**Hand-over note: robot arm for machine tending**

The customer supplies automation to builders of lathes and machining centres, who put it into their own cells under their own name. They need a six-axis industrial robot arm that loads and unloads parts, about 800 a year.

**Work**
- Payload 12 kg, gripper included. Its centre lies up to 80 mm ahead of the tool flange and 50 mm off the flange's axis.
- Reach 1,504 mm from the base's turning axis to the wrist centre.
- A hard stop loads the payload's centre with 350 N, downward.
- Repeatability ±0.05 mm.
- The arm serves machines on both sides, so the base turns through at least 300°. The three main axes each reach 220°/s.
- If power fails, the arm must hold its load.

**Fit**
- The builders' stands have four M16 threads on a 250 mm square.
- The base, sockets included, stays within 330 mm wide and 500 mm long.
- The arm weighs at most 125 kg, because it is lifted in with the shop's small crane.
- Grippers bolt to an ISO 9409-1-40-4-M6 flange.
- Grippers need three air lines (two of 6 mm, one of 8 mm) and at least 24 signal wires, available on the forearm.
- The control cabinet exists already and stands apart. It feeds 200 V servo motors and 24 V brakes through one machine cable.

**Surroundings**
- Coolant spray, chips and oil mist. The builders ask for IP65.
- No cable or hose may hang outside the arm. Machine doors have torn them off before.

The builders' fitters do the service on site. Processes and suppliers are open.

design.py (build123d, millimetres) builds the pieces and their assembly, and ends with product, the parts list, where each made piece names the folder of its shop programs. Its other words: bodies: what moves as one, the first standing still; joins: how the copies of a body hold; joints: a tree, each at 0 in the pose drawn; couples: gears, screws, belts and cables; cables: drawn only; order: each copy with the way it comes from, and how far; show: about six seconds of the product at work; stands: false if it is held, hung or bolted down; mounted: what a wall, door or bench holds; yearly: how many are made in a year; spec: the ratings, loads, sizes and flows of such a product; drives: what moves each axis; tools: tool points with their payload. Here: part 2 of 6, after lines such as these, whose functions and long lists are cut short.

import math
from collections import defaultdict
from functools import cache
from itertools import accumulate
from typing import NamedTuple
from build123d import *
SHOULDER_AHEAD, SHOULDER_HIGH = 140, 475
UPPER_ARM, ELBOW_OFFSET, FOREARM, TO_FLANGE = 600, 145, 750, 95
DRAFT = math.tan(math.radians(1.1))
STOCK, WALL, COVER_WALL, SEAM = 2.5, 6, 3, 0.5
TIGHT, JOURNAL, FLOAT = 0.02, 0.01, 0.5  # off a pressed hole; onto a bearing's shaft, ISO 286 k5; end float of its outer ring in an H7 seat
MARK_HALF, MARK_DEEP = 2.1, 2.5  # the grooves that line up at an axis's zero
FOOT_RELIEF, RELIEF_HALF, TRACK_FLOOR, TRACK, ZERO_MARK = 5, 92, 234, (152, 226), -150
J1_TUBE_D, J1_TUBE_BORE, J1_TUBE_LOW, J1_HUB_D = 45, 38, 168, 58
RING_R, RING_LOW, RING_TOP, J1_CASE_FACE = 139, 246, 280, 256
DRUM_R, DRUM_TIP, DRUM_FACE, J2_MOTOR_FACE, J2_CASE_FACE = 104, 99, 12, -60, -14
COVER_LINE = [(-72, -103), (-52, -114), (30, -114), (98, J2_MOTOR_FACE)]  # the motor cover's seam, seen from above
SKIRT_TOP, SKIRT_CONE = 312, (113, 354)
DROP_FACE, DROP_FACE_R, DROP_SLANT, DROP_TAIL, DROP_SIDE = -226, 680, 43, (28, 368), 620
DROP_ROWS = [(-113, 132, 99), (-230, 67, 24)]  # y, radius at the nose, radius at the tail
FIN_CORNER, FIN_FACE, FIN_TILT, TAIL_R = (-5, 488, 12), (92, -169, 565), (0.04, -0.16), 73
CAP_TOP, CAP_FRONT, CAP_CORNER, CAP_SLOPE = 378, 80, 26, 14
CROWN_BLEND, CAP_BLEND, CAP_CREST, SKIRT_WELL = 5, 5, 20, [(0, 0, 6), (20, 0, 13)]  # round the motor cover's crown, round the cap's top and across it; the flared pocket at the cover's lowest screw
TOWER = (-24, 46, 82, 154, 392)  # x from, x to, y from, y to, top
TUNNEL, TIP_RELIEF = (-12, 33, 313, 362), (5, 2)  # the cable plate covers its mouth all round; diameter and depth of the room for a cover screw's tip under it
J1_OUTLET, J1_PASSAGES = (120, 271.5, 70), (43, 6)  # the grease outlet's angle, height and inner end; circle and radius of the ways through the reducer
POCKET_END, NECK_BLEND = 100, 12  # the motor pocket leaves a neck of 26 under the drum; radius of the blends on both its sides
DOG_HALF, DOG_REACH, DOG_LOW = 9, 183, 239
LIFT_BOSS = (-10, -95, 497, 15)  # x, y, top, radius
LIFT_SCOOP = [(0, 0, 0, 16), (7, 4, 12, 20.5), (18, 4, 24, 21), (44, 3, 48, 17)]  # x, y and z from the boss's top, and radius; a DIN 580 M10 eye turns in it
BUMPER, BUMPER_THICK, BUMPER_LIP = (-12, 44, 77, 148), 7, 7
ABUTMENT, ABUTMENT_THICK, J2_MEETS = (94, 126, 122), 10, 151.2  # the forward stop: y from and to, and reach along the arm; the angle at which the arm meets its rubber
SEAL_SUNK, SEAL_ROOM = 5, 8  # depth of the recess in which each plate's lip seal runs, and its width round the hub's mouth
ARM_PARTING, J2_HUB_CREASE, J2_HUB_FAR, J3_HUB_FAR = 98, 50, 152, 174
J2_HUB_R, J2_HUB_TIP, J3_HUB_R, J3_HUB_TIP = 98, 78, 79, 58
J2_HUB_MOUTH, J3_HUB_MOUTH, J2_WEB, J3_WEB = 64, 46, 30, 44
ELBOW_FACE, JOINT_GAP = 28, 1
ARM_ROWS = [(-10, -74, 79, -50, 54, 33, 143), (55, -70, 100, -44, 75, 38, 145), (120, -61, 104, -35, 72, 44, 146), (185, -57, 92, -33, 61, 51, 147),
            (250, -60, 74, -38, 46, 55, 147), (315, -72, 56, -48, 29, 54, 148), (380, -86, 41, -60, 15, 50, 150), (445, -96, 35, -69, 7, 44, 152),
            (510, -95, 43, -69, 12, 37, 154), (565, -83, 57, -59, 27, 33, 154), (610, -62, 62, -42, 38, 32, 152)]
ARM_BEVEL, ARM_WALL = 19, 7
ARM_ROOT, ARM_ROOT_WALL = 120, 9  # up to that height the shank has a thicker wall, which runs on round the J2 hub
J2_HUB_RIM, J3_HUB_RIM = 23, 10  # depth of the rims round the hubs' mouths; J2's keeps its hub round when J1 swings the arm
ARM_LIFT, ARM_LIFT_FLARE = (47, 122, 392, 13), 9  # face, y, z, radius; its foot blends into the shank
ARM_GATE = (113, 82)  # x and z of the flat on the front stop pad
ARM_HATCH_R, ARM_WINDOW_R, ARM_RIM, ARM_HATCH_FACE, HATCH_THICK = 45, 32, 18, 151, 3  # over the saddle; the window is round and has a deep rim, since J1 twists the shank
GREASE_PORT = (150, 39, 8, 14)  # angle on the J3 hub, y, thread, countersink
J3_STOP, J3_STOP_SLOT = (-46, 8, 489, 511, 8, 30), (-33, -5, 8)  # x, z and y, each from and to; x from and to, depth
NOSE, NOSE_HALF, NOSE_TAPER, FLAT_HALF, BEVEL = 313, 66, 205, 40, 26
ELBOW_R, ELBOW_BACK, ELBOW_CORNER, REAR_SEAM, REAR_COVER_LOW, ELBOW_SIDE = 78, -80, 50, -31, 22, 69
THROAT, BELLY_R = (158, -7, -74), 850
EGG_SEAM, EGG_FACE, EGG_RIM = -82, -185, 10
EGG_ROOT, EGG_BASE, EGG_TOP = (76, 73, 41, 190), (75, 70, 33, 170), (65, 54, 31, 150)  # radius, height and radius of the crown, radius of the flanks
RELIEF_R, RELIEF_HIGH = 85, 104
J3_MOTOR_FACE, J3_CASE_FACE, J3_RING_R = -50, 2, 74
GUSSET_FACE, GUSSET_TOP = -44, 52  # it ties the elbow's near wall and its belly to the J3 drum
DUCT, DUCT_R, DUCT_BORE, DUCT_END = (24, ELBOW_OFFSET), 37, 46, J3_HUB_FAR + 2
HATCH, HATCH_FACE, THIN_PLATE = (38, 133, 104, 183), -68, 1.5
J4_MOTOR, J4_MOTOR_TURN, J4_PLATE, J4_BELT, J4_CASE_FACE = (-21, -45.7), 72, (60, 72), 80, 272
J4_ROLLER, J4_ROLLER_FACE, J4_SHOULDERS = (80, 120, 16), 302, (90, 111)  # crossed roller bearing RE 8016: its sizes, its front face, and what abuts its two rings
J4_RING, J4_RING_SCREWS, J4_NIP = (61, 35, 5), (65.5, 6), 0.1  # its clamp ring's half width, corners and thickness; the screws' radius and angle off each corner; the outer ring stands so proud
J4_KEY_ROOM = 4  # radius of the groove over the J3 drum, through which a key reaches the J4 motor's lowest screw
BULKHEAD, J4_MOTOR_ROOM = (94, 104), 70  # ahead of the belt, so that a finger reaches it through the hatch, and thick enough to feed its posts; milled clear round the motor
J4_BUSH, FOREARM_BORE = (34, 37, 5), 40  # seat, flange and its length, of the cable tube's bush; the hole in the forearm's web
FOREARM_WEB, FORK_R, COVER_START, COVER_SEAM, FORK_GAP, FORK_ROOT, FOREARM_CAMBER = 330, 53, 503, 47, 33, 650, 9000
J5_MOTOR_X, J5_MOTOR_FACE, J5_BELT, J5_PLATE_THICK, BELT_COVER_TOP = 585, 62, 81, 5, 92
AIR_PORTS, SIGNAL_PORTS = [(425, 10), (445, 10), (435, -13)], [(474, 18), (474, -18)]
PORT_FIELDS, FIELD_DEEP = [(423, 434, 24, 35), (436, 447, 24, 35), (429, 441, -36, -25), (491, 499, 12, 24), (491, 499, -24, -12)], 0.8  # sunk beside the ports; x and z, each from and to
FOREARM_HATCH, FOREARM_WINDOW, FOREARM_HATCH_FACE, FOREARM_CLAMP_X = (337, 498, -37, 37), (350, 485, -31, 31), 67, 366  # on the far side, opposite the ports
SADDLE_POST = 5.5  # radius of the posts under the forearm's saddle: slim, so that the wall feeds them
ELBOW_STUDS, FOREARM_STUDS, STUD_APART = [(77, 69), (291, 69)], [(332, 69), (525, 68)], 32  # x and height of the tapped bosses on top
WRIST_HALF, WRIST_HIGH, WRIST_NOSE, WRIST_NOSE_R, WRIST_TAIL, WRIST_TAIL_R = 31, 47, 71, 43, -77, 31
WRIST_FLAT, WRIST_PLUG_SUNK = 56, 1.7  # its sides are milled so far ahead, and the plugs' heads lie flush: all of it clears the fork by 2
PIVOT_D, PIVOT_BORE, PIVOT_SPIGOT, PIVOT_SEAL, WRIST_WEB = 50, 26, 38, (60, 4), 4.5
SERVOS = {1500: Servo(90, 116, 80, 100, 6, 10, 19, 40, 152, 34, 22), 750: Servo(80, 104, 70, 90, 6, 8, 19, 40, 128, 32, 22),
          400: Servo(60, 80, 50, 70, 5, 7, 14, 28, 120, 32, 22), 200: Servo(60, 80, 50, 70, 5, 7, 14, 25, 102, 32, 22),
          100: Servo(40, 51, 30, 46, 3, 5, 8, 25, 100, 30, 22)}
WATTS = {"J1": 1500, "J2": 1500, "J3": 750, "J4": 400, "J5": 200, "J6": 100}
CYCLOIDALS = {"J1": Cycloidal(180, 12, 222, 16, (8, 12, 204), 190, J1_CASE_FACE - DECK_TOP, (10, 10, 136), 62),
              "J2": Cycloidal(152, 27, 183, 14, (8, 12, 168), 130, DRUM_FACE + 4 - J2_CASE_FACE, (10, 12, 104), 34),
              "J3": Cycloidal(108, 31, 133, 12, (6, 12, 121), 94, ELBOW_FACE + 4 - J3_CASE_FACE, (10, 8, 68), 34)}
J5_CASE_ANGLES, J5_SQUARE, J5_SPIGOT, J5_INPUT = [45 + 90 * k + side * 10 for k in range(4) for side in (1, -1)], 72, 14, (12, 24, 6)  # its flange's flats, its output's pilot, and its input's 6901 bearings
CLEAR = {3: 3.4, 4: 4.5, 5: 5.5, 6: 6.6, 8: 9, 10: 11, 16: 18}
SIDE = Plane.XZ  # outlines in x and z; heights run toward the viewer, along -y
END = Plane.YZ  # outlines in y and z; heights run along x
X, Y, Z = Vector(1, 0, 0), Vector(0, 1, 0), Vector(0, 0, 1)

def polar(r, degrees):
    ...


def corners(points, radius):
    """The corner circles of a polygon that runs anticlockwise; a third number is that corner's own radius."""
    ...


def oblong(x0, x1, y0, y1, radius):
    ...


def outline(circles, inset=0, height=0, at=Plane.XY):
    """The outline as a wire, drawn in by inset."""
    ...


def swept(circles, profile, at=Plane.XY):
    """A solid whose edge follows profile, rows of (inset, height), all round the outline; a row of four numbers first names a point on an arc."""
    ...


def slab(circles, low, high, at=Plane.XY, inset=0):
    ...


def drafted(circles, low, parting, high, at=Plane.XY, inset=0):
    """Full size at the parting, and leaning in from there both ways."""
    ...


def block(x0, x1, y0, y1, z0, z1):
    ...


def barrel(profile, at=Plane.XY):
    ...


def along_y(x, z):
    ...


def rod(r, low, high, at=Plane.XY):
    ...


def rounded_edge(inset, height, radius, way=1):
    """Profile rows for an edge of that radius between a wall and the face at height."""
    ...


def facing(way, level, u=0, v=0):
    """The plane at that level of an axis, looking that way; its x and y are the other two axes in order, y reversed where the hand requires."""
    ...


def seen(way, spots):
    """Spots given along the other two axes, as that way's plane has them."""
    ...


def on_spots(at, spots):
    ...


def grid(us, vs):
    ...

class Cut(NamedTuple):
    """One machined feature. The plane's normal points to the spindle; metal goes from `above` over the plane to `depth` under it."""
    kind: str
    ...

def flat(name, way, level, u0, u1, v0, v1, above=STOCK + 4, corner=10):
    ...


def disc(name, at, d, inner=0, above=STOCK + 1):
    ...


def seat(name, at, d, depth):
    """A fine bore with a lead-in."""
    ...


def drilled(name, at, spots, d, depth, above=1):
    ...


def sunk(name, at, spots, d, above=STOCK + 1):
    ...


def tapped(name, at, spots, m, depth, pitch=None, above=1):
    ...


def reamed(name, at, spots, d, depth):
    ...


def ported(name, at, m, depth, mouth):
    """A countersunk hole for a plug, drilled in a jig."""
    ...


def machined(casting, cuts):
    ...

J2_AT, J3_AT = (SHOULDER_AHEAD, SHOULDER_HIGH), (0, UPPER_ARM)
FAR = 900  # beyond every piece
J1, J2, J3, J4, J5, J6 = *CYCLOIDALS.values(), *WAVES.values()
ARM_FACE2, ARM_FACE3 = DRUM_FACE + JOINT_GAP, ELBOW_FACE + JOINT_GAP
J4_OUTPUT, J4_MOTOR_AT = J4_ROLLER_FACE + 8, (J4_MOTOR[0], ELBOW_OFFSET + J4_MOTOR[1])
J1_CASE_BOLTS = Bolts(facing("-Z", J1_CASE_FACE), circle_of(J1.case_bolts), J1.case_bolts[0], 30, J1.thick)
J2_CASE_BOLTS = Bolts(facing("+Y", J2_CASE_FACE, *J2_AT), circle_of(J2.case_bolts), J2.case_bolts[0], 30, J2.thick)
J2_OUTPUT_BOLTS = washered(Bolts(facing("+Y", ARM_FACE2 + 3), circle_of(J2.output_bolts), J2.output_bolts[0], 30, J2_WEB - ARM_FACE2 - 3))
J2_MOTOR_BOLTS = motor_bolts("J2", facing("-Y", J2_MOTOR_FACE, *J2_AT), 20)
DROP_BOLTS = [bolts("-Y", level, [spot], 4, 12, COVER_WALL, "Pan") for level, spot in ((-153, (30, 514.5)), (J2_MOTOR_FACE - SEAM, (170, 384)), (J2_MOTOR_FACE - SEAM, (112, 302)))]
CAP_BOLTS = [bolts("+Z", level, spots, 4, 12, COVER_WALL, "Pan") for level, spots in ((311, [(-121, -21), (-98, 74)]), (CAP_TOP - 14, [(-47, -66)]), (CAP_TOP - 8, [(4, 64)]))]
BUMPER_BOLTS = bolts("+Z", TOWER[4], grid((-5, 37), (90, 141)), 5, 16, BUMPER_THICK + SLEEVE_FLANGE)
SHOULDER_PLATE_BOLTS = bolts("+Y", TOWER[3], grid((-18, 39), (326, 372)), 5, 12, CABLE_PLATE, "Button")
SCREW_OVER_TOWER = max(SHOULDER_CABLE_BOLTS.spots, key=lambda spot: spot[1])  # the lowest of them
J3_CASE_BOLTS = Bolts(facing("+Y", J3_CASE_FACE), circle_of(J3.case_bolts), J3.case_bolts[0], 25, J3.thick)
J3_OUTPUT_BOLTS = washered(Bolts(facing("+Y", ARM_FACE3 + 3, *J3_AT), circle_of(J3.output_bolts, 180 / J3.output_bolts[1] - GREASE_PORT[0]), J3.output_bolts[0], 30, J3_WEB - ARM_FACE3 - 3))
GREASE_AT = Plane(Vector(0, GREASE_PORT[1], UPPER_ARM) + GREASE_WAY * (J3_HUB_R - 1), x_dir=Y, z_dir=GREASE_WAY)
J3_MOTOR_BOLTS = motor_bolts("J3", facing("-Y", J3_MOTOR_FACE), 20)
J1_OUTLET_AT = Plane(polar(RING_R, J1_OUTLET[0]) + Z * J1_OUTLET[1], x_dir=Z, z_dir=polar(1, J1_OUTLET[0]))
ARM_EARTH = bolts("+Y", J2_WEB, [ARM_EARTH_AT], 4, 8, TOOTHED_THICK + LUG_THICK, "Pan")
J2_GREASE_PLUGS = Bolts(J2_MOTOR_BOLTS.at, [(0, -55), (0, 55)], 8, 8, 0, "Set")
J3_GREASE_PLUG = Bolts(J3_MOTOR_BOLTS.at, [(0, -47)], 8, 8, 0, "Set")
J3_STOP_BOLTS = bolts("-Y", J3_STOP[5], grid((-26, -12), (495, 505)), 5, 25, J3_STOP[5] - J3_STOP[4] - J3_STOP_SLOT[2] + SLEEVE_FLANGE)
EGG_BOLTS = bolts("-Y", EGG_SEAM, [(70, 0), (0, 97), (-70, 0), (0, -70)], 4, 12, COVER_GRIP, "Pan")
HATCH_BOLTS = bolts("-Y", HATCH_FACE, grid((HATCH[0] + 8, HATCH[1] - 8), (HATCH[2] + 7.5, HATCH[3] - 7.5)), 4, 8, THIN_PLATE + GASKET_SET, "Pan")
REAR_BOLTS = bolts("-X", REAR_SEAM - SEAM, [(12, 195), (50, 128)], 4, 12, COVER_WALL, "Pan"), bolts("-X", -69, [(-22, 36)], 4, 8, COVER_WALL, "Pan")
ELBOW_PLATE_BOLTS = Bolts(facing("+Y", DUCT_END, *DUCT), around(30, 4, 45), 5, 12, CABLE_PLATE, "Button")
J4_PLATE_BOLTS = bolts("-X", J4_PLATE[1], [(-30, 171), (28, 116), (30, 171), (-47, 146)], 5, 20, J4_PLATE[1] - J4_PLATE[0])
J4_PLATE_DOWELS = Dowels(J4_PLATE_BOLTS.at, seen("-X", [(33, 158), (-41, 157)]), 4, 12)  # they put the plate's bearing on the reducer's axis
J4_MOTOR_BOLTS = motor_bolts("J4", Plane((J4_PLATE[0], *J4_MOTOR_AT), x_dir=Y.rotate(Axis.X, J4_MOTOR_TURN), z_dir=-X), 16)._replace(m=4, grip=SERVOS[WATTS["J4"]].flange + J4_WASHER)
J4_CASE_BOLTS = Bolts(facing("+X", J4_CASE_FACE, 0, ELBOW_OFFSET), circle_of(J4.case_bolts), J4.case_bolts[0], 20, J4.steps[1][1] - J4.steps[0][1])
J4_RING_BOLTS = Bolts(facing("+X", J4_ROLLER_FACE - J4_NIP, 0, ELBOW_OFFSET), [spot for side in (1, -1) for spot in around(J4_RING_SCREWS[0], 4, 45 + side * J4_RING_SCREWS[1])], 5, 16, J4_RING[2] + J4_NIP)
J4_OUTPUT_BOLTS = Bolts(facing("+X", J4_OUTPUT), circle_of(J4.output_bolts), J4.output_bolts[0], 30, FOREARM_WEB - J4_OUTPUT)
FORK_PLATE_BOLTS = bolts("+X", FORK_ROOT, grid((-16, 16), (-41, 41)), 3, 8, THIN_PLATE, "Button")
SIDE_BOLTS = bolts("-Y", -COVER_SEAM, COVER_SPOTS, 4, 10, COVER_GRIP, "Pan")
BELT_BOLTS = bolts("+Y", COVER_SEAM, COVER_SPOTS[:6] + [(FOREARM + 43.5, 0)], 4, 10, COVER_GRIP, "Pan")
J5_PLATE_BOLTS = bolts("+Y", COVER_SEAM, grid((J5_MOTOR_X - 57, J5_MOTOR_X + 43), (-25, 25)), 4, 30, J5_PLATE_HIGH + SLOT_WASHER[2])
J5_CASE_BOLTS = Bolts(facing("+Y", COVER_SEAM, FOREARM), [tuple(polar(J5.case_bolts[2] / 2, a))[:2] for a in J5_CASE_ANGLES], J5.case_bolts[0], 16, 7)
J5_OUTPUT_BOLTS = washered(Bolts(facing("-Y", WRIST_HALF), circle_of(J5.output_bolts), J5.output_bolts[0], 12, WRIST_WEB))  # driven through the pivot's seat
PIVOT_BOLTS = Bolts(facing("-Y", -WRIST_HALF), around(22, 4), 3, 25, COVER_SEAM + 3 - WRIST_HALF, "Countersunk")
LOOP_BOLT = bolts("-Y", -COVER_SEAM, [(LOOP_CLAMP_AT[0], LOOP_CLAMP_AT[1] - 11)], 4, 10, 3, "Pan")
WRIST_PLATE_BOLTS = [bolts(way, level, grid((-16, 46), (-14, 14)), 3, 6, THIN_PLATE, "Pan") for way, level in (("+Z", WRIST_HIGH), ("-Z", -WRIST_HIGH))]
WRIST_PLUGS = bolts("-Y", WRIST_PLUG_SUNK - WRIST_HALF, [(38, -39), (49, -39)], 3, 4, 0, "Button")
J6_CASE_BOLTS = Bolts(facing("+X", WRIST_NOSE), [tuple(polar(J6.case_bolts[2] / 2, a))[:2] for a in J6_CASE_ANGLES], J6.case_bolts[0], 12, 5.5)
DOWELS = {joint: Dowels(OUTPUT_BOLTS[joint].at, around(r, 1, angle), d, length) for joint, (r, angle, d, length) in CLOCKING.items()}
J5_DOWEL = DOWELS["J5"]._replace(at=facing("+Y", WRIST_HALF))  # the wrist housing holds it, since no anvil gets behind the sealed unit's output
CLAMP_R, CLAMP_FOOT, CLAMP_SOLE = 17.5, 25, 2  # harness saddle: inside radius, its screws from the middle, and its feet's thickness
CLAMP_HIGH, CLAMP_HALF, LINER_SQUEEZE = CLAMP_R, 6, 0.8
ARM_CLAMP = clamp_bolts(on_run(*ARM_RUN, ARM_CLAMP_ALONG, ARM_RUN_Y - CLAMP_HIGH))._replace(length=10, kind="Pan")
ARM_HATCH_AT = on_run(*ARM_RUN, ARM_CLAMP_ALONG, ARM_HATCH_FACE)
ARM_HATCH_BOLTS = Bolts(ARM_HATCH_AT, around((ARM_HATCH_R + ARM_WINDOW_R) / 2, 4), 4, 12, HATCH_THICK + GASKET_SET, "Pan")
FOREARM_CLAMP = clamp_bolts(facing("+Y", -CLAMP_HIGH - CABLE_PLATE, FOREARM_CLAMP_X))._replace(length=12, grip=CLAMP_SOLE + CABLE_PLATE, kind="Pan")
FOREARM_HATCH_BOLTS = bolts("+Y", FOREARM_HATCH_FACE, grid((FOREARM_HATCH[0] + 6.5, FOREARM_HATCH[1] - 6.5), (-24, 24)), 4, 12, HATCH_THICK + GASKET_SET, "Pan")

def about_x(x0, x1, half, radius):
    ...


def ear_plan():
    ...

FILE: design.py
def skirt(wall=0):
    """The round, coned foot of the shoulder's covers."""
    top_r, top = SKIRT_CONE
    run, crease = (RING_R - top_r) / (top - SKIRT_TOP), RING_R - wall - (SKIRT_TOP - RING_TOP) * DRAFT
    return barrel([(RING_R - wall + 40 * DRAFT, RING_TOP - 40), (crease, SKIRT_TOP - wall / 3), (crease - (CAP_TOP + 20 - SKIRT_TOP) * run, CAP_TOP + 20 - wall / 3)])


def upright(points):
    return Solid.extrude(Face(Wire.make_polygon(points)), Z * FAR)


def sideways(points, near, far):
    """An outline in x and z, between two levels of y."""
    return Solid.extrude(Face(Wire.make_polygon([(x, near, z) for x, z in points])), Y * (far - near))


def on_abutment(depth, along=0, level=None):
    """x and z of a spot so deep under the face of the forward stop's abutment, so far along the arm that meets it or else at that level."""
    across, sin, cos = ARM_GATE[0] + BUMPER_THICK + depth, math.sin(math.radians(J2_MEETS)), math.cos(math.radians(J2_MEETS))
    along = along if level is None else (level - SHOULDER_HIGH + across * sin) / cos
    return SHOULDER_AHEAD + across * cos + along * sin, SHOULDER_HIGH - across * sin + along * cos


def lift_scoop(wall=0):
    x, y, top, _ = LIFT_BOSS
    return Solid.make_loft([Wire.make_circle(r + wall, Plane((x + dx, y + dy, top + dz - wall))) for dx, dy, dz, r in LIFT_SCOOP], True)


def beyond_seam(shift):
    """All that lies on the casting's side of the motor cover's seam."""
    line = [(-FAR, COVER_LINE[0][1]), *COVER_LINE, (FAR, J2_MOTOR_FACE)]
    return upright([*[(x, y + shift) for x, y in line], (FAR, FAR), (-FAR, FAR)])


def ear_side(shift=0):
    """All that lies on the motor's side of the ear's far wall."""
    return upright([(-71 - shift, -FAR), (FAR, -FAR), (FAR, -24 + shift), (75, -24 + shift), (-10, -74 + shift), (-52 - shift, -80 + shift), (-71 - shift, -100 + shift)])


@cache
def shoulder_cover_skin(wall=0):
    """The motor cover's outside, or with a wall its room; both run on past the seam."""
    seam, slant = -J2_MOTOR_FACE, polar(1, DROP_SLANT)
    crown = Plane((SHOULDER_AHEAD, DROP_FACE + DROP_FACE_R, SHOULDER_HIGH), z_dir=(-slant.Y, 0, slant.X))
    fin = Plane(FIN_FACE, z_dir=(-FIN_TILT[0], 1, -FIN_TILT[1])).offset(wall)
    with BuildPart() as foot:
        add(skirt(wall))
        add(block(-FAR, FAR, -FAR, 8 - seam, 0, SKIRT_CONE[1] + 20), mode=Mode.INTERSECT)
        split(bisect_by=Plane((0, -seam, RING_TOP + 1 + wall), z_dir=(0, DRAFT, 1)))
        split(bisect_by=Plane((0, -seam, SKIRT_CONE[1] + 8 - wall), z_dir=(0, -0.1, 1)), keep=Keep.BOTTOM)
    with BuildPart() as drop:
        add(Solid.make_loft([outline([(*J2_AT, nose, DROP_SIDE), (*DROP_TAIL, tail, DROP_SIDE)], 1.17 * wall, -y, SIDE) for y, nose, tail in DROP_ROWS], True))
        add(rod(DROP_FACE_R - wall, -FAR, FAR, crown), mode=Mode.INTERSECT)
        fillet(drop.faces().sort_by(Axis.Y)[0].edges(), CROWN_BLEND - wall)
        add(rod(FAR, 0, FAR, fin))
    with BuildPart() as cover:
        add(drafted(ear_plan(), seam - 8, seam - 8, 10 - DROP_FACE, SIDE, wall - 8 * DRAFT))
        add(drop.part, mode=Mode.INTERSECT)
        add(foot.part)
    return cover.part


@cache
def cap_skin(wall=0):
    with BuildPart() as cap:
        add(skirt(wall))
        split(bisect_by=Plane.XY.offset(CAP_TOP - wall), keep=Keep.BOTTOM)
        split(bisect_by=Plane((TOWER[0], 0, CAP_TOP - wall), z_dir=(-math.tan(math.radians(CAP_SLOPE)), 0, 1)), keep=Keep.BOTTOM)
        fillet(cap.edges().filter_by(GeomType.LINE).filter_by(Axis.Y), CAP_CREST - wall)
        fillet([edge for edge in cap.edges() if edge.geom_type != GeomType.LINE and edge.bounding_box().min.Z > SKIRT_TOP + 5], CAP_BLEND - wall)
    return cap.part


@cache
def shoulder_casting():
    x0, x1, y0, y1, top = TOWER
    bx, by, boss_top, boss_r = LIFT_BOSS
    axis, foot = along_y(*J2_AT), RING_TOP - 10
    dog = corners([(100, RING_LOW + 4), (TRACK[0] + 3, RING_LOW + 4, 3), (TRACK[0] + 3, DOG_LOW, 3), (DOG_REACH, DOG_LOW), (DOG_REACH, 345, 50), (DOG_REACH + 24, 404), (100, 404)], 4)
    _, far, reach = ABUTMENT
    crest, toe, heel = on_abutment(0, level=top + STOCK - 1), on_abutment(0, reach + 2), on_abutment(ABUTMENT_THICK, reach + 2)
    with BuildPart() as pocket:  # behind the motor cover
        add(slab(ear_plan(), 0, 200, SIDE, 11.5))
        add(ear_side(-9), mode=Mode.INTERSECT)
        add(rod(DRUM_R - 6, J2_MOTOR_FACE - STOCK, 20, axis), mode=Mode.SUBTRACT)
        add(slab(oblong(-FAR, POCKET_END, -FAR, -33.5, NECK_BLEND), 0, FAR), mode=Mode.INTERSECT)
        add(slab(corners([(-FAR, 0), (0, RING_TOP - 8), (POCKET_END + 1, 343, 4 * NECK_BLEND), (POCKET_END + 1, FAR), (-FAR, FAR)], 4), 0, 200, SIDE), mode=Mode.INTERSECT)
        add([rod(boss_r - 1, boss_top - 45, FAR, facing("+Z", 0, bx, by)), lift_scoop(WALL)], mode=Mode.SUBTRACT)
        add([post for screws in DROP_BOLTS for post in screws.rods(9, -90, 30)], mode=Mode.SUBTRACT)
    with BuildPart() as blend:  # between the pedestal and the ear's plate; it runs out just inside both
        y = J2_MOTOR_FACE + 3.8 + NECK_BLEND
        x = math.sqrt((RING_R - 1.2 + NECK_BLEND) ** 2 - y**2)
        add(upright([(RING_R - 20, J2_MOTOR_FACE + 2), (x, J2_MOTOR_FACE + 2), (x, y), (0.88 * x, 0.88 * y)]))
        add(rod(NECK_BLEND, 0, FAR, facing("+Z", 0, x, y)), mode=Mode.SUBTRACT)
        add(slab(ear_plan(), 0, 130, SIDE, 0.9) & block(0, FAR, -FAR, 0, 0, SHOULDER_HIGH - DRUM_R + 10), mode=Mode.INTERSECT)
    with BuildPart() as ear:
        add(slab(ear_plan(), -J2_MOTOR_FACE - 4, 130, SIDE, 0.3))
        add(slab(ear_plan(), 20, 130, SIDE, 0.6) & block(-FAR, 75, -FAR, FAR, 0, FAR))
        add(cap_skin(0.4) & block(-FAR, 128, -FAR, 0, foot, FAR))  # it meets the cap's edge all the way up
        add(block(CAP_FRONT - 10, CAP_FRONT + 2, J2_MOTOR_FACE, 0, SKIRT_CONE[1], SHOULDER_HIGH))  # joins its far wall to the pedestal
        add(beyond_seam(0), mode=Mode.INTERSECT)
        add(ear_side(), mode=Mode.INTERSECT)
        add(rod(boss_r, boss_top - 60, boss_top, facing("+Z", 0, bx, by)))
        add(lift_scoop(), mode=Mode.SUBTRACT)
    with BuildPart() as shoulder:
        add(rod(RING_R, RING_LOW - STOCK, RING_TOP))
        add(ear.part)
        add(barrel([(DRUM_R - 1, J2_MOTOR_FACE + 2), (DRUM_R - 2, -12), (DRUM_TIP, DRUM_FACE + STOCK)], axis))
        add(rod(RING_R - 1, foot, 420) & slab(oblong(CAP_FRONT + 1, FAR, J2_MOTOR_FACE + 3, DRUM_FACE - 2, 6), 0, FAR))  # pedestal
        add(blend.part)
        add(swept(dog, [(2, -DOG_HALF), (0, 2 - DOG_HALF), (0, DOG_HALF - 2), (2, DOG_HALF)], SIDE))
        add(slab(corners([(CAP_FRONT + 1.5, 0), (CAP_FRONT + 9, 0), (CAP_FRONT + 9, CAP_CORNER + 2, 9), (x1 + 14, y0 + 8, 9), (x1 - 6, y0 + 8), (x1 - 6, y0 + 1), (x1 + 11, y0 + 1), (CAP_FRONT + 1.5, CAP_CORNER)], 3), foot, CAP_TOP - 3))  # front wall
        add(slab(oblong(x0, x1, y0, y1 + STOCK, 5), foot - 6, top + STOCK))
        add(sideways([crest, toe, heel, (x1 + 12, RING_TOP + 12), (x1 + 12, foot), (x1 - 6, foot), (x1 - 6, crest[1])], y0 + 6, far + 2))  # the forward stop's abutment
        add([post for screws in CAP_BOLTS[:2] for post in screws.rods(8, foot - screws.at.origin.Z, 0)])
        add(slab(oblong(-4, 12, 56, y0 + 8, 6), TUNNEL[3] - 3, CAP_BOLTS[2].at.origin.Z))  # lug for the cap
        add(pocket.part, mode=Mode.SUBTRACT)
        add([post for screws in DROP_BOLTS for post in screws.rods(5, screws.at.origin.Y - COVER_LINE[1][1] - 4 if screws is DROP_BOLTS[0] else -8, STOCK, -DRAFT)])
        add(rod(62, J2_MOTOR_FACE - STOCK, J2_MOTOR_FACE + 4, axis))
        add(slab(oblong(*TUNNEL, 10), -y1 - 10, 10 - y0, SIDE), mode=Mode.SUBTRACT)
        add(slab(oblong(22, 68, 312, 356, 12), 10, 120, SIDE), mode=Mode.SUBTRACT)  # way for the J2 leads
        add(barrel([(16, -90), (16, J2_CASE_FACE - J2.back + 0.5), (J2.body / 2 - 3, J2_CASE_FACE - J2.back + 0.5), (J2.body / 2 - 3, J2_CASE_FACE + STOCK), (J2.flange / 2 - 2, J2_CASE_FACE + STOCK), (J2.flange / 2 - 2, 40)], axis), mode=Mode.SUBTRACT)
        add(barrel([(J1.flange / 2 - 1, 200), (J1.flange / 2 - 1, J1_CASE_FACE - STOCK), (J1.body / 2 - 3, J1_CASE_FACE - STOCK), (J1.body / 2 - 3, J1_CASE_FACE + J1.back - 1), (19, J1_CASE_FACE + J1.back - 1), (19, RING_TOP + 1)]), mode=Mode.SUBTRACT)
    return shoulder.part


def shoulder_cuts():
    x0, x1, y0, y1, top = TOWER
    bx, by, boss_top, _ = LIFT_BOSS
    floor, web, mark = J1_CASE_FACE + J1.back + 1.5, J2_CASE_FACE - J2.back - 2, facing("-Z", 0).rotated((0, 0, ZERO_MARK))
    return [
        disc("underside", facing("-Z", RING_LOW), 2 * RING_R + 12), disc("reducer face", J1_CASE_BOLTS.at, J1.flange + 4, above=14),
        seat("reducer pilot", J1_CASE_BOLTS.at, J1.body, floor - J1_CASE_FACE), seat("tube seat", facing("-Z", floor), J1_TUBE_D, RING_TOP - floor + 1),
        J1_CASE_BOLTS.taps("reducer screws"), ported("grease outlet", J1_OUTLET_AT, 8, RING_R - J1_OUTLET[2], 9),
        Cut("flat", "zero mark pad", mark.offset(-RING_LOW - 12), (RING_R - 2, RING_R + 12, -14, 14, 3), 0, 16),
        Cut("flat", "zero mark", mark.offset(-RING_LOW - 10), (RING_R - 6, RING_R + 4, -MARK_HALF, MARK_HALF, 2), 0, 14),
        disc("drum face", facing("+Y", DRUM_FACE, *J2_AT), 2 * DRUM_TIP + 4), disc("reducer face", J2_CASE_BOLTS.at, J2.flange + 2, above=DRUM_FACE - J2_CASE_FACE + 4),
        seat("reducer pilot", J2_CASE_BOLTS.at, J2.body, J2_CASE_FACE - web), seat("seal seat", facing("+Y", web, *J2_AT), 47, 7),
        disc("shaft hole", facing("+Y", J2_MOTOR_FACE, *J2_AT), 38, above=10), J2_CASE_BOLTS.taps("reducer screws"),
        flat("zero mark", "+Y", DRUM_FACE - 8, SHOULDER_AHEAD - DRUM_R - 5, SHOULDER_AHEAD - DRUM_TIP + MARK_DEEP, SHOULDER_HIGH - MARK_HALF, SHOULDER_HIGH + MARK_HALF, 9, 2),
        flat("plate face", "+Y", y1, x0 - 15, x1 + 12, RING_LOW, top + 15), SHOULDER_PLATE_BOLTS.taps("plate screws"),
        drilled("tip relief", SHOULDER_PLATE_BOLTS.at, [SCREW_OVER_TOWER], *TIP_RELIEF),
        disc("motor face", J2_MOTOR_BOLTS.at, 130, above=40), seat("motor pilot", J2_MOTOR_BOLTS.at, SERVOS[WATTS["J2"]].pilot, 3.5), J2_MOTOR_BOLTS.taps("motor screws"),
        J2_GREASE_PLUGS.taps("grease ports", web - J2_MOTOR_FACE + STOCK + 4),
        *[cut for screws in DROP_BOLTS for cut in (screws.pads("cover seats", 12), screws.taps("cover screws"))],
        flat("bumper face", "+Y", y0 - 3, x0 - 12, x1 + 12, top, top + 21, y1 - y0 + 7), BUMPER_BOLTS.taps("bumper screws"),
        tapped("lifting eye", facing("+Z", boss_top), [(bx, by)], 10, 20), *[screws.taps("cap screws", 13) for screws in CAP_BOLTS],
    ]


def make_shoulder():
    return machined(shoulder_casting(), shoulder_cuts())

# ================================================================ upper arm
def arm_section(row, wall):
    z, rear, front, rear_crease, front_crease, near, far = row
    lean, ease = DRAFT * 1.6, 0.4 * wall
    rear, front, near, far = rear + 1.03 * wall, front - 1.03 * wall, near + wall, far - wall
    low, high = near + ARM_BEVEL - ease, far - ARM_BEVEL + ease
    edges = []
    for x, crease, way in ((front, front_crease - ease, 1), (rear, rear_crease + ease, -1)):
        a, b = (x - way * lean * (ARM_PARTING - low - 9), low + 9), (x - way * lean * (high - 6 - ARM_PARTING), high - 6)
        edges += [Edge.make_bezier((crease, near, z), (a[0] - way * 9, low - 7, z), (a[0] - way * 0.4, low - 1, z), (*a, z)), Edge.make_line((*a, z), (x, ARM_PARTING, z)),
                  Edge.make_line((x, ARM_PARTING, z), (*b, z)), Edge.make_bezier((*b, z), (b[0] - way * 0.4, high + 3, z), (b[0] - way * 9, high + 8, z), (crease, far, z))]
    edges += [Edge.make_line((rear_crease + ease, y, z), (front_crease - ease, y, z)) for y in (near, far)]
    return Wire(edges)


def arm_hub(at, near, r, crease, tip, far):
    return barrel([(r - (crease - near) * DRAFT, near - STOCK), (r, crease), (tip, far + STOCK)], along_y(*at))


@cache
def arm_skin():
    face, y, z, r = ARM_LIFT
    x0, x1, z0, z1, _, stop_face = J3_STOP
    pads = [corners([(-74, 108), (-50, 108), (-50, 184), (-71, 184)], 4), corners([(90, 68), (116, 70), (109, 150), (85, 150)], 4)]  # they meet the J2 bumper
    lift = [(y, z, r), (ARM_PARTING, z + r - 1.6, 2), (ARM_PARTING - 12, z, 8), (ARM_PARTING, z - r + 1.6, 2)]
    with BuildPart() as arm:
        add(Solid.make_loft([arm_section(row, 0) for row in ARM_ROWS]))
        add(arm_hub((0, 0), ARM_FACE2, J2_HUB_R, J2_HUB_CREASE, J2_HUB_TIP, J2_HUB_FAR))
        add(arm_hub(J3_AT, ARM_FACE3, J3_HUB_R, ARM_PARTING, J3_HUB_TIP, J3_HUB_FAR))
        add([swept(pad, [(2, -124), (0.5, -122), (0, -ARM_PARTING), (2, -96)], SIDE) for pad in pads])
        add(swept(lift, [(-ARM_LIFT_FLARE, 8), (-ARM_LIFT_FLARE, face - 15), (-ARM_LIFT_FLARE / 3, face - 9, 0, face - 1), (0, face + STOCK)], END))
        add(barrel([(ARM_HATCH_R + 2, -ARM_RIM), (ARM_HATCH_R + 1, STOCK)], ARM_HATCH_AT))
        add(barrel([(38, ARM_FACE2 - STOCK), (35, ARM_FACE2 + 1)], along_y(0, 0)), mode=Mode.SUBTRACT)  # keeps the web even
        add(swept(oblong(x0 - 6, x1 + 6, z0 - 6, z1 + 5, 8), [(0, -56), (5, STOCK - stop_face)], SIDE))
    return arm.part


@cache
def arm_room():
    """The hollow of shank and hubs, and its three mouths."""
    hubs = (((0, 0), J2_HUB_R, J2_HUB_CREASE, J2_HUB_TIP, J2_HUB_MOUTH, J2_WEB, J2_HUB_FAR, ARM_ROOT_WALL, J2_HUB_RIM),
            (J3_AT, J3_HUB_R, ARM_PARTING, J3_HUB_TIP, J3_HUB_MOUTH, J3_WEB, J3_HUB_FAR, ARM_WALL, J3_HUB_RIM))
    with BuildPart() as room:
        add(Solid.make_loft([arm_section(row, ARM_ROOT_WALL if row[0] <= ARM_ROOT else ARM_WALL) for row in ARM_ROWS]))
        add(barrel([(J2_HUB_TIP - 8, J2_HUB_FAR - J2_HUB_RIM), (J2_HUB_TIP + 12, J2_HUB_FAR)], along_y(0, 0)), mode=Mode.SUBTRACT)  # the rim runs on under the shank's far wall
        add(block(J3_STOP[0], J3_STOP[1], 0, 52, J3_STOP[2] - 2, J3_STOP[3] + 2), mode=Mode.SUBTRACT)
        add(rod(13, 12, 60, facing("+X", 0, *ARM_LIFT[1:3])), mode=Mode.SUBTRACT)
        for at, r, crease, tip, mouth, web, far, wall, rim in hubs:
            add(rod(r - 12, 0, web + 2, along_y(*at)), mode=Mode.SUBTRACT)
            add(barrel([(r - wall - 6, web + 2), (r - wall - 1, web + 7), (r - wall, crease), (tip - 5, far - rim - 5), (tip - 9, far - rim), (mouth, far - rim), (mouth, far + 35)], along_y(*at)))
        add(barrel([(32, ARM_FACE2 + 8), (38, J2_WEB + 3)], along_y(0, 0)))
        add(ARM_EARTH.rods(6, -12, 2), mode=Mode.SUBTRACT)
        add(barrel([(ARM_HATCH_R - 3, -ARM_RIM), (ARM_HATCH_R + 6, 0)], ARM_HATCH_AT), mode=Mode.SUBTRACT)
        add(slab(about_x(-CLAMP_HALF - 1, CLAMP_HALF + 1, CLAMP_FOOT + 6, 6), -30, 0, ARM_CLAMP.at), mode=Mode.SUBTRACT)
        add(rod(ARM_WINDOW_R, -ARM_RIM - 5, 30, ARM_HATCH_AT))
    return room.part


@cache
def arm_casting():
    return arm_skin() - arm_room()


def arm_cuts():
    face, y, z, _ = ARM_LIFT
    x0, x1, z0, z1, _, stop_face = J3_STOP
    cuts = []
    for joint, at, near, far, r_near, r_far, mouth, screws in (("J2", (0, 0), ARM_FACE2, J2_HUB_FAR, J2_HUB_R, J2_HUB_TIP, J2_HUB_MOUTH, J2_OUTPUT_BOLTS), ("J3", J3_AT, ARM_FACE3, J3_HUB_FAR, J3_HUB_R, J3_HUB_TIP, J3_HUB_MOUTH, J3_OUTPUT_BOLTS)):
        spots = seen("+Y", screws.spots)
        cuts += [disc(f"{joint} face", facing("-Y", near, *at), 2 * r_near + 4), seat(f"{joint} pilot", facing("-Y", near, *at), CYCLOIDALS[joint].output, 3),
                 disc(f"{joint} far face", facing("+Y", far, *at), 2 * r_far + 10),
                 disc(f"{joint} seal recess", facing("+Y", far - SEAL_SUNK, *at), 2 * (mouth + SEAL_ROOM), above=SEAL_SUNK + 1),
                 screws.seats(f"{joint} bolt seats", 8), DOWELS[joint].slot(f"{joint} dowel"),
                 flat(f"{joint} zero mark", "-Y", near + 8, -r_near - 5, MARK_DEEP - r_near + 1, at[1] - MARK_HALF, at[1] + MARK_HALF, 9, 2),
                 drilled(f"{joint} bolts", facing("-Y", near + 3, *at), spots, CLEAR[screws.m], screws.grip + 1)]
    return cuts + [flat("stop face", "-Y", stop_face, x0 - 12, x1 + 12, z0 - 12, z1 + 9), J3_STOP_BOLTS.taps("stop screws"), ARM_EARTH.pads("earth seat", 20), ARM_EARTH.taps("earth screw"),
                   flat("lifting face", "+Y", ARM_PARTING - 14, face, face + 21, z - 25, z + 25, 55), tapped("lifting eye", facing("+X", face), [(y, z)], 10, 20),
                   disc("hatch face", facing("+Y", ARM_HATCH_FACE, ARM_HATCH_AT.origin.X, ARM_HATCH_AT.origin.Z), 2 * ARM_HATCH_R + 10), ARM_HATCH_BOLTS.taps("hatch screws"), ARM_CLAMP.taps("saddle screws"),
                   flat("gate", "+Y", ARM_PARTING - 4, ARM_GATE[0], ARM_GATE[0] + 21, 55, 115, 32),
                   disc("grease well", facing("-Y", GREASE_PORT[1] + 3, *J3_AT), 28, above=11), ported("grease port", GREASE_AT, GREASE_PORT[2], J3_HUB_R - 11, GREASE_PORT[3])]


def make_upper_arm():
    return machined(arm_casting(), arm_cuts())


# ================================================================ elbow
def bevelled(side, wall=0):
    """The edge of elbow and forearm, from the far side to the near: flat on top, and rounded off to each flat side."""
    top, deep, lean = FLAT_HALF - 0.5 * wall, BEVEL + 0.5 * wall, wall + FLAT_HALF * DRAFT
    mid = ((lean + deep) / 2 - 1.6, (top + side - wall) / 2 + 1.6)
    return [(deep, wall - side), (mid[0], -mid[1], lean, -top), (wall, 0), (lean, top), (*mid, deep, side - wall)]


def elbow_plan():
    top, low, ahead = ELBOW_OFFSET + NOSE_HALF, ELBOW_OFFSET - NOSE_HALF, NOSE + 60
    return [(0, 0, ELBOW_R), THROAT, (NOSE, low - BELLY_R, -BELLY_R), (ahead, low + 40, 40), (ahead, top - 40, 40),
            (ELBOW_BACK + ELBOW_CORNER, top - ELBOW_CORNER, ELBOW_CORNER), (ELBOW_BACK + 60, 30, 60)]


def egg_plan(r, high, crown, flank):
    return [(0, 0, r, flank), (0, high, crown, flank)]


def relief(wall=0):
    """Where the upper arm swings past the elbow's far side."""
    plan = [(0, 0, RELIEF_R), (-80, RELIEF_HIGH - 40, 40), (-300, RELIEF_HIGH - 20, 20), (-300, -150, 20), (250, -150, 20), (250, 0, 20), (130, 70, -40)]
    return swept(plan, [(-wall - 150 * DRAFT, -ELBOW_FACE - 150), (-wall, wall - ELBOW_FACE)], SIDE)


@cache
def elbow_skin(wall=0):
    taper = (ELBOW_SIDE - NOSE_HALF) / (NOSE - NOSE_TAPER)
    with BuildPart() as elbow:
        add(swept(elbow_plan(), bevelled(ELBOW_SIDE, wall), SIDE))
        for way in (1, -1):
            split(bisect_by=Plane((NOSE_TAPER, way * (ELBOW_SIDE - wall), 0), z_dir=(-taper, -way, 0)))
        add(relief(wall), mode=Mode.SUBTRACT)
    return elbow.part


def j4_ring_plan(grow=0):
    half, corner = J4_RING[0] + grow, J4_RING[1] + grow
    return -half, half, ELBOW_OFFSET - half, ELBOW_OFFSET + half, corner


def studs(rows, level=0):
    return [barrel([(7.5, top - 16), (5.5, top + 1.5)], facing("+Z", level, x, y)) for x, top in rows for y in (-STUD_APART, STUD_APART)]


def stud_cuts(rows, level=0):
    spots = lambda x: [(x, -STUD_APART), (x, STUD_APART)]
    return [cut for x, top in rows for cut in (sunk("boss faces", facing("+Z", level + top), spots(x), 14), tapped("boss threads", facing("+Z", level + top), spots(x), 4, 6))]


def behind_elbow(gap=0):
    """The rear cover's place."""
    return block(-FAR, REAR_SEAM - gap, -FAR, FAR, REAR_COVER_LOW + gap, FAR) - [block(-FAR, 0, 9 - gap, FAR, 0, 77 + gap), rod(J3_RING_R + gap, -FAR, FAR, along_y(0, 0)), slab(egg_plan(*EGG_ROOT), 50 - gap, FAR, SIDE, -gap - 0.2)]


@cache
def elbow_skin_whole():
    """The casting's outside with bosses, lugs and stock."""
    lugs = [corners([(70, -4), (108, -3), (108, 8), (78, 30)], 3), corners([(-60, 38), (-98, 59), (-93, 70), (-50, 68)], 3)]  # they meet the J3 stop
    with BuildPart() as elbow:
        add(elbow_skin())
        add(block(NOSE + STOCK, FAR, -FAR, FAR, -FAR, FAR), mode=Mode.SUBTRACT)
        add(Solid.make_loft([outline(egg_plan(*plan), inset, high, SIDE) for plan, inset, high in ((EGG_ROOT, -0.7, 36), (EGG_ROOT, 0, ELBOW_SIDE - 1), (EGG_BASE, -0.3, ELBOW_SIDE + 6), (EGG_BASE, 0, STOCK - EGG_SEAM))], True))
        add(barrel([(J3_RING_R + 1, 0), (J3_RING_R, ELBOW_FACE + STOCK)], along_y(0, 0)))
        add(barrel([(DUCT_R + 3, 45), (DUCT_R, DUCT_END + STOCK)], along_y(*DUCT)))
        add(behind_elbow(), mode=Mode.SUBTRACT)
        add([drafted(lug, 1 - ELBOW_FACE, 0, low, SIDE) for lug, low in zip(lugs, (4, -10))])
        add(studs(ELBOW_STUDS, ELBOW_OFFSET))
    return elbow.part


@cache
def elbow_room():
    """The hollow with its bulkheads, and its mouths."""
    nose, axis = facing("+X", 0, 0, ELBOW_OFFSET), along_y(0, 0)
    belt_window = [(0, ELBOW_OFFSET, 31), (*J4_MOTOR_AT, 24)]
    web, post = J3_CASE_FACE - J3.back - 2, J4_PLATE[1] - BULKHEAD[0] - 1
    pilot, flange, roller, shoulder = J4.steps[2][0] - 3, J4_SHOULDERS[1] / 2 - STOCK, J4_ROLLER[1] / 2 - STOCK, J4_ROLLER_FACE - J4_ROLLER[2] + STOCK
    lowest = min(on_spots(J4_MOTOR_BOLTS.at, J4_MOTOR_BOLTS.spots), key=lambda at: at.origin.Z)
    with BuildPart() as room:
        add(elbow_skin(WALL + 1))
        add(block(J4_CASE_FACE - 20, FAR, -FAR, FAR, -FAR, FAR), mode=Mode.SUBTRACT)
        add(block(*BULKHEAD, -FAR, FAR, 72, FAR) - slab(belt_window, 0, 200, END), mode=Mode.SUBTRACT)
        add(J4_PLATE_BOLTS._replace(spots=J4_PLATE_BOLTS.spots[:2]).rods(7, post, STOCK), mode=Mode.SUBTRACT)
        add([slab([(*screw, 7), (*dowel, 5)], post, STOCK, J4_PLATE_BOLTS.at) for screw, dowel in zip(J4_PLATE_BOLTS.spots[2:], J4_PLATE_DOWELS.spots)], mode=Mode.SUBTRACT)
        add(barrel([(J3_RING_R - 7, J3_MOTOR_FACE - STOCK), (J3_RING_R - 7, -1), (J3_RING_R - 0.2, 1), (J3_RING_R - 0.2, FAR)], axis), mode=Mode.SUBTRACT)
        add([block(-FAR, 0, -FAR, FAR, -FAR, 40), block(0, FAR, -FAR, FAR, -FAR, 15), block(0, FAR, 0, FAR, -FAR, 40), block(-FAR, REAR_SEAM + 0.3, 9.5, FAR, 0, 76.5), block(-FAR, -40, -FAR, FAR, 0, 58)], mode=Mode.SUBTRACT)
        add(block(0, FAR, -FAR, GUSSET_FACE, -FAR, GUSSET_TOP), mode=Mode.SUBTRACT)
        add([block(REAR_SEAM - 9, REAR_SEAM + 14, y - 8, y + 8 + 20 * (y > 30), -z - 8, -z + 8 + 20 * (y < 30)) for y, z in REAR_BOLTS[0].spots], mode=Mode.SUBTRACT)
        add([slab([(x, y, 7.5) for x in (ELBOW_STUDS[0][0], BULKHEAD[0])], 52, 70, facing("+Z", ELBOW_OFFSET)) for y in (-STUD_APART, STUD_APART)], mode=Mode.SUBTRACT)  # ribs by which the bulkhead feeds the rear bosses
        add(swept(egg_plan(*EGG_BASE), [(9, STOCK - J3_MOTOR_FACE), (7, 5 - J3_MOTOR_FACE), (7, -EGG_SEAM - 12), (EGG_RIM, -EGG_SEAM - 8), (EGG_RIM, 30 - EGG_SEAM)], SIDE))
        add(slab(oblong(HATCH[0] + 15, HATCH[1] - 15, HATCH[2] + 6, HATCH[3] - 6, 8), 55, 100, SIDE) - block(J4_PLATE[1] - STOCK, BULKHEAD[1], -60, 0, 0, FAR))
        add(barrel([(DUCT_R - 5, 40), (DUCT_R - 7, DUCT_END - 16), (DUCT_BORE / 2, DUCT_END - 12), (DUCT_BORE / 2, DUCT_END + 30)], along_y(*DUCT)))
        add(rod(J4_KEY_ROOM, 20, J4_PLATE[0] - REAR_SEAM, lowest))
        add(barrel([(pilot, J4_CASE_FACE - 35), (pilot, J4_CASE_FACE + STOCK), (flange, J4_CASE_FACE + STOCK), (flange, shoulder), (roller, shoulder), (roller, NOSE)], nose))
        add(slab(oblong(*j4_ring_plan(-2)), J4_ROLLER_FACE + STOCK, NOSE + 35, END))
        add(barrel([(16, -60), (16, web + STOCK), (J3.body / 2 - 3, web + STOCK), (J3.body / 2 - 3, J3_CASE_FACE + STOCK), (J3.flange / 2 - 2, J3_CASE_FACE + STOCK), (J3.flange / 2 - 2, 60)], axis))
    return room.part


@cache
def elbow_casting():
    with BuildPart() as elbow:
        add(elbow_skin_whole())
        add(elbow_room(), mode=Mode.SUBTRACT)
        add([post for screws in REAR_BOLTS for post in screws.rods(6, -12, STOCK)])
    return elbow.part


def elbow_cuts():
    web, nose = J3_CASE_FACE - J3.back - 2, J4_CASE_BOLTS.at
    return [
        disc("drum face", facing("+Y", ELBOW_FACE), 2 * J3_RING_R + 6), disc("reducer face", J3_CASE_BOLTS.at, J3.flange + 2, above=ELBOW_FACE - J3_CASE_FACE + 4),
        seat("reducer pilot", J3_CASE_BOLTS.at, J3.body, J3_CASE_FACE - web), seat("seal seat", facing("+Y", web), 47, 7),
        disc("shaft hole", facing("+Y", J3_MOTOR_FACE), 38, above=12), J3_CASE_BOLTS.taps("reducer screws"),
        disc("duct face", ELBOW_PLATE_BOLTS.at, 2 * DUCT_R + 8), ELBOW_PLATE_BOLTS.taps("plate screws", 10),
        flat("cover face", "-Y", EGG_SEAM, -95, 95, -95, 120), EGG_BOLTS.taps("cover screws"),
        disc("motor face", J3_MOTOR_BOLTS.at, 112), seat("motor pilot", J3_MOTOR_BOLTS.at, SERVOS[WATTS["J3"]].pilot, 3.5), J3_MOTOR_BOLTS.taps("motor screws"),
        J3_GREASE_PLUG.taps("grease drain", web - J3_MOTOR_FACE + STOCK + 4),
        flat("hatch seat", "-Y", HATCH_FACE, HATCH[0] - 0.5, HATCH[1] + 0.5, HATCH[2] - 0.5, HATCH[3] + 0.5, 3, 4), HATCH_BOLTS.taps("hatch screws", 9),
        flat("zero mark", "-Y", 1.5 - NOSE_HALF, NOSE - 11, NOSE + 6, ELBOW_OFFSET - MARK_HALF, ELBOW_OFFSET + MARK_HALF, 4, 1.5),
        flat("zero mark", "+Y", ELBOW_FACE - 8, -ELBOW_R - 5, MARK_DEEP - ELBOW_R + 1, -MARK_HALF, MARK_HALF, 9, 2),
        disc("nose", facing("+X", NOSE, 0, ELBOW_OFFSET), 170), flat("clamp ring's recess", "+X", J4_ROLLER_FACE - J4_NIP, *j4_ring_plan(SEAM)[:4], 15, J4_RING[1] + SEAM),
        seat("bearing seat", J4_RING_BOLTS.at, J4_ROLLER[1], J4_ROLLER[2] - J4_NIP), J4_RING_BOLTS.taps("clamp ring's screws"),
        disc("reducer face", nose, J4_SHOULDERS[1], above=J4_ROLLER_FACE - J4_ROLLER[2] - J4_CASE_FACE + 4), seat("reducer pilot", nose, 2 * J4.steps[2][0], 22), J4_CASE_BOLTS.taps("reducer screws"),
        J4_PLATE_BOLTS.pads("motor plate seats", 20), sunk("motor plate seats", J4_PLATE_DOWELS.at, J4_PLATE_DOWELS.spots, 20), J4_PLATE_BOLTS.taps("plate screws"),
        reamed("plate dowels", J4_PLATE_DOWELS.at, J4_PLATE_DOWELS.spots, J4_PLATE_DOWELS.d, J4_PLATE_DOWELS.length / 2), disc("room for the J4 motor", facing("-X", 24, *J4_MOTOR_AT), J4_MOTOR_ROOM, above=48),
        *[cut for screws in REAR_BOLTS for cut in (screws.pads("cover seats", 14), screws.taps("cover screws"))],
        *stud_cuts(ELBOW_STUDS, ELBOW_OFFSET),
    ]


def make_elbow():
    return machined(elbow_casting(), elbow_cuts())


# ================================================================ forearm and wrist
def forearm_plan():
    back = NOSE - 45
    return [(back, 36 - NOSE_HALF - 0.6, 36, FOREARM_CAMBER), (FOREARM, 0, FORK_R, FOREARM_CAMBER), (back, NOSE_HALF + 0.6 - 36, 36)]


@cache
def forearm_skin(wall=0):
    return swept(forearm_plan(), bevelled(NOSE_HALF, wall), SIDE)


@cache
def forearm_skin_whole():
    with BuildPart() as forearm:
        add(forearm_skin())
        add(block(0, NOSE + JOINT_GAP - STOCK, -FAR, FAR, -FAR, FAR), mode=Mode.SUBTRACT)
        add([upright([(COVER_START + 3, way * (COVER_SEAM + STOCK)), (FAR, way * (COVER_SEAM + STOCK)), (FAR, way * 80), (COVER_START + 1.5, way * 80)]).moved(Pos(0, 0, -FAR / 2)) for way in (1, -1)], mode=Mode.SUBTRACT)
        add(studs(FOREARM_STUDS))
        add(drafted(oblong(*FOREARM_HATCH, 6), -FOREARM_HATCH_FACE - STOCK, 0, 5 - NOSE_HALF, SIDE, -3))
        add(rod(J4_SHOULDERS[0] / 2 + STOCK, J4_ROLLER_FACE - STOCK, NOSE, END))  # it nips the inner ring of the J4 bearing by 0.03, for which the pilot's depth is matched
        add([slab(oblong(*field, 3), NOSE_HALF - FIELD_DEEP, NOSE_HALF + 1, SIDE) for field in PORT_FIELDS], mode=Mode.SUBTRACT)
    return forearm.part


@cache
def forearm_room():
    """The hollow, its windows, and the slot of the fork; its edges are eased for the wrist's nose."""
    half = [(FORK_GAP, 38), (FORK_GAP + 12, 52), (FORK_GAP + 12, 70)]
    eased = [(y, -z) for y, z in half[::-1]] + half
    with BuildPart() as room:
        add(forearm_skin(WALL))
        add([block(0, FOREARM_WEB + STOCK, -FAR, FAR, -FAR, FAR), block(FORK_ROOT - 9, FAR, -FAR, FAR, -FAR, FAR)], mode=Mode.SUBTRACT)
        add([block(COVER_START - 6, FAR, *cheek, -FAR, FAR) for cheek in ((38, FAR), (-FAR, -38))], mode=Mode.SUBTRACT)
        add([rod(7.5, 50, 70, facing("+Z", 0, x, y)) for x, _ in FOREARM_STUDS for y in (-STUD_APART, STUD_APART)], mode=Mode.SUBTRACT)
        add(FOREARM_CLAMP.rods(SADDLE_POST, -NOSE_HALF, 0, -DRAFT), mode=Mode.SUBTRACT)
        add([block(x - 13 * (x < FOREARM_WINDOW[0]) - 6, x + 6 + 6 * (x > FOREARM_WINDOW[0]), NOSE_HALF - 15, FAR, z - 6, z + 6) for x, z in FOREARM_HATCH_BOLTS.spots], mode=Mode.SUBTRACT)
        add(slab(oblong(COVER_START + 9, FORK_ROOT - 14, -37, 37, 10), 30, 80, SIDE))
        add(slab(oblong(J5_MOTOR_X - 48, J5_MOTOR_X + 35, -33, 33, 8), -80, -30, SIDE))
        add(slab(oblong(-32, 32, -33, 33, 6), FORK_ROOT - 15, FORK_ROOT + 10, END))
        add(block(FORK_ROOT, FOREARM + 80, -FORK_GAP, FORK_GAP, -70, 70))
        add(Solid.extrude(Face(Wire.make_polygon([(FOREARM - 78, y, z) for y, z in eased + [(-y, z) for y, z in eased[::-1]]])), X * 72))
        add([rod(FOREARM_BORE / 2, NOSE - 30, FOREARM_WEB + 10, END), rod(J4.output / 2 - STOCK, NOSE - 30, J4_OUTPUT - STOCK, END)])
        add(slab(oblong(*FOREARM_WINDOW, 8), -FOREARM_HATCH_FACE - 16, -30, SIDE))
        add([rod(PIVOT_D / 2 - 1.5, -80, 0, along_y(FOREARM, 0)), rod(J5.steps[0][0] - 3, 0, 80, along_y(FOREARM, 0))])
    return room.part


@cache
def forearm_casting():
    return forearm_skin_whole() - forearm_room()


def forearm_cuts():
    rear, near, ports = facing("-X", NOSE + JOINT_GAP), facing("-Y", -COVER_SEAM, FOREARM), facing("-Y", -NOSE_HALF)
    boss, (x0, x1, z0, z1) = facing("-X", J4_ROLLER_FACE), FOREARM_HATCH
    return [
        disc("rear face", rear, 170, J4_SHOULDERS[0], NOSE - J4_ROLLER_FACE + 5), disc("boss", boss, J4_SHOULDERS[0] + 8), seat("reducer pilot", boss, J4.output, J4_OUTPUT - J4_ROLLER_FACE),
        Cut("back", "bolt seat", facing("-X", FOREARM_WEB), (J4.output_bolts[2] + 10, FOREARM_BORE), 4, 0), drilled("reducer bolts", facing("-X", J4_OUTPUT), J4_OUTPUT_BOLTS.spots, CLEAR[5], J4_OUTPUT_BOLTS.grip + 1),
        DOWELS["J4"].slot("reducer dowel"),
        flat("cover face", "-Y", -COVER_SEAM, COVER_START, FOREARM + 75, -80, 80, 22), SIDE_BOLTS.taps("cover screws"),
        seat("bearing seat", near, 65, 7 + FLOAT), seat("seal seat", near.offset(-7 - FLOAT), *PIVOT_SEAL), disc("pivot hole", near.offset(FORK_GAP - COVER_SEAM - 1), PIVOT_D + 3, above=6),
        LOOP_BOLT.taps("lead clamp"), flat("zero mark", "-Y", -FORK_GAP - 3, FOREARM + FORK_R - MARK_DEEP, FOREARM + FORK_R + 6, -MARK_HALF, MARK_HALF, 12, 2),
        tapped("small air ports", ports, AIR_PORTS[:2], 10, 9, 1), tapped("large air port", ports, AIR_PORTS[2:], 12, 9, 1), tapped("signal sockets", ports, SIGNAL_PORTS, 20, 9, 1),
        tapped("bracket holes", ports, grid((420, 449), (-27, 22)), 3, 3.5), drilled("socket dowels", ports, grid((460, 488), (-31, -5, 5, 31)), 2, 3),
        flat("zero mark", "-Y", 1.5 - NOSE_HALF, NOSE - 6, NOSE + 11, -MARK_HALF, MARK_HALF, 4, 1.5),
        flat("cover face", "+Y", COVER_SEAM, COVER_START, FOREARM + 75, -80, 80, 22), BELT_BOLTS.taps("cover screws"), J5_PLATE_BOLTS.taps("motor plate screws", 12),
        seat("reducer pilot", J5_CASE_BOLTS.at, 2 * J5.steps[0][0], COVER_SEAM - FORK_GAP + 1), J5_CASE_BOLTS.taps("reducer screws"),
        FORK_PLATE_BOLTS.taps("fork plate screws", 11), FOREARM_CLAMP.taps("saddle screws"),
        flat("hatch face", "+Y", FOREARM_HATCH_FACE, x0 - 12, x1 + 12, z0 - 12, z1 + 12), FOREARM_HATCH_BOLTS.taps("hatch screws"),
        *stud_cuts(FOREARM_STUDS),
    ]


def make_forearm():
    return machined(forearm_casting(), forearm_cuts())


def wrist_plan():
    top = WRIST_HIGH + 2.2
    return corners([(WRIST_TAIL, -top, WRIST_TAIL_R), (57, -top), (WRIST_NOSE - 1, -36), (WRIST_NOSE - 1, 36), (57, top), (WRIST_TAIL, top, WRIST_TAIL_R)], 8)

@cache
def wrist_skin():
    half = WRIST_HALF + 1.5
    with BuildPart() as wrist:
        add(swept(wrist_plan(), [(6.6, -half), (2.4, 1.8 - half, 0.6, 6 - half), (0, 0), *rounded_edge(0.6, half, 6)], SIDE))
        add([upright([(WRIST_FLAT - 7, way * (half + 1)), (WRIST_FLAT - 1, way * (WRIST_HALF - 0.5)), (FAR, way * (WRIST_HALF - 0.5)), (FAR, way * (half + 1))]).moved(Pos(0, 0, -FAR / 2)) for way in (1, -1)], mode=Mode.SUBTRACT)
        add(barrel([(WRIST_HALF - 3, WRIST_FLAT - 2), (WRIST_NOSE_R - 1, WRIST_NOSE - 6), (WRIST_NOSE_R, WRIST_NOSE - 3), (WRIST_NOSE_R - 0.4, WRIST_NOSE + STOCK)], END))
    return wrist.part


@cache
def wrist_room():
    """The hollow and its mouths."""
    with BuildPart() as room:
        add(slab(wrist_plan(), -22, WRIST_HALF - WRIST_WEB, SIDE, 7))
        add([block(42, FAR, -FAR, FAR, -FAR, FAR), block(30, FAR, -FAR, -22, -FAR, -30)], mode=Mode.SUBTRACT)
        add(PIVOT_BOLTS.rods(5, -9, 0), mode=Mode.SUBTRACT)
        add(rod(23.5, 35, WRIST_NOSE + 25, END))
        add(slab(oblong(-9, 39, -20, 20, 6), -WRIST_HIGH - 22, WRIST_HIGH + 22))
    return room.part


@cache
def wrist_casting():
    return wrist_skin() - wrist_room()


def wrist_cuts():
    far, mark = facing("+Y", WRIST_HALF), (WRIST_NOSE - 8, WRIST_NOSE + 6, -MARK_HALF, MARK_HALF, 3, 2)
    return [
        *[flat("side", way, level, WRIST_TAIL - 15, WRIST_FLAT, -65, 65) for way, level in (("+Y", WRIST_HALF), ("-Y", -WRIST_HALF))],
        seat("reducer pilot", far, J5_SPIGOT, 10), drilled("reducer screws", far, J5_OUTPUT_BOLTS.spots, CLEAR[5], 10), reamed("reducer dowel", far, J5_DOWEL.spots, J5_DOWEL.d - TIGHT, J5_DOWEL.length / 2),
        seat("pivot seat", PIVOT_BOLTS.at, PIVOT_SPIGOT, 10), disc("washers' seat", J5_OUTPUT_BOLTS.at.offset(WRIST_WEB), PIVOT_SPIGOT - 0.4, above=6),
        PIVOT_BOLTS.taps("pivot screws", 11), WRIST_PLUGS.pads("plug seats", 6.5), WRIST_PLUGS.taps("plugs"),
        flat("J5 zero mark", "-Y", 1.5 - WRIST_NOSE_R, *mark), flat("J6 zero mark", "+Z", WRIST_NOSE_R - 1.5, *mark),  # the second lines up with the flange's pin hole
        disc("nose", J6_CASE_BOLTS.at, 2 * WRIST_NOSE_R + 8), seat("reducer pilot", J6_CASE_BOLTS.at, 2 * J6.steps[2][0], 4.5), disc("motor hole", facing("+X", 33), 2 * J6.steps[-1][0] + 1, above=WRIST_NOSE - 33), J6_CASE_BOLTS.taps("reducer screws"),
        *[cut for screws, way, level in zip(WRIST_PLATE_BOLTS, ("+Z", "-Z"), (WRIST_HIGH, -WRIST_HIGH)) for cut in (flat("plate face", way, level, -75, 72, -45, 45), screws.taps("plate screws", 8))],
    ]


def make_wrist_housing():
    return machined(wrist_casting(), wrist_cuts())


# ================================================================ moulded covers
WELL_DEEP, WELL_DRAFT = 170, 2
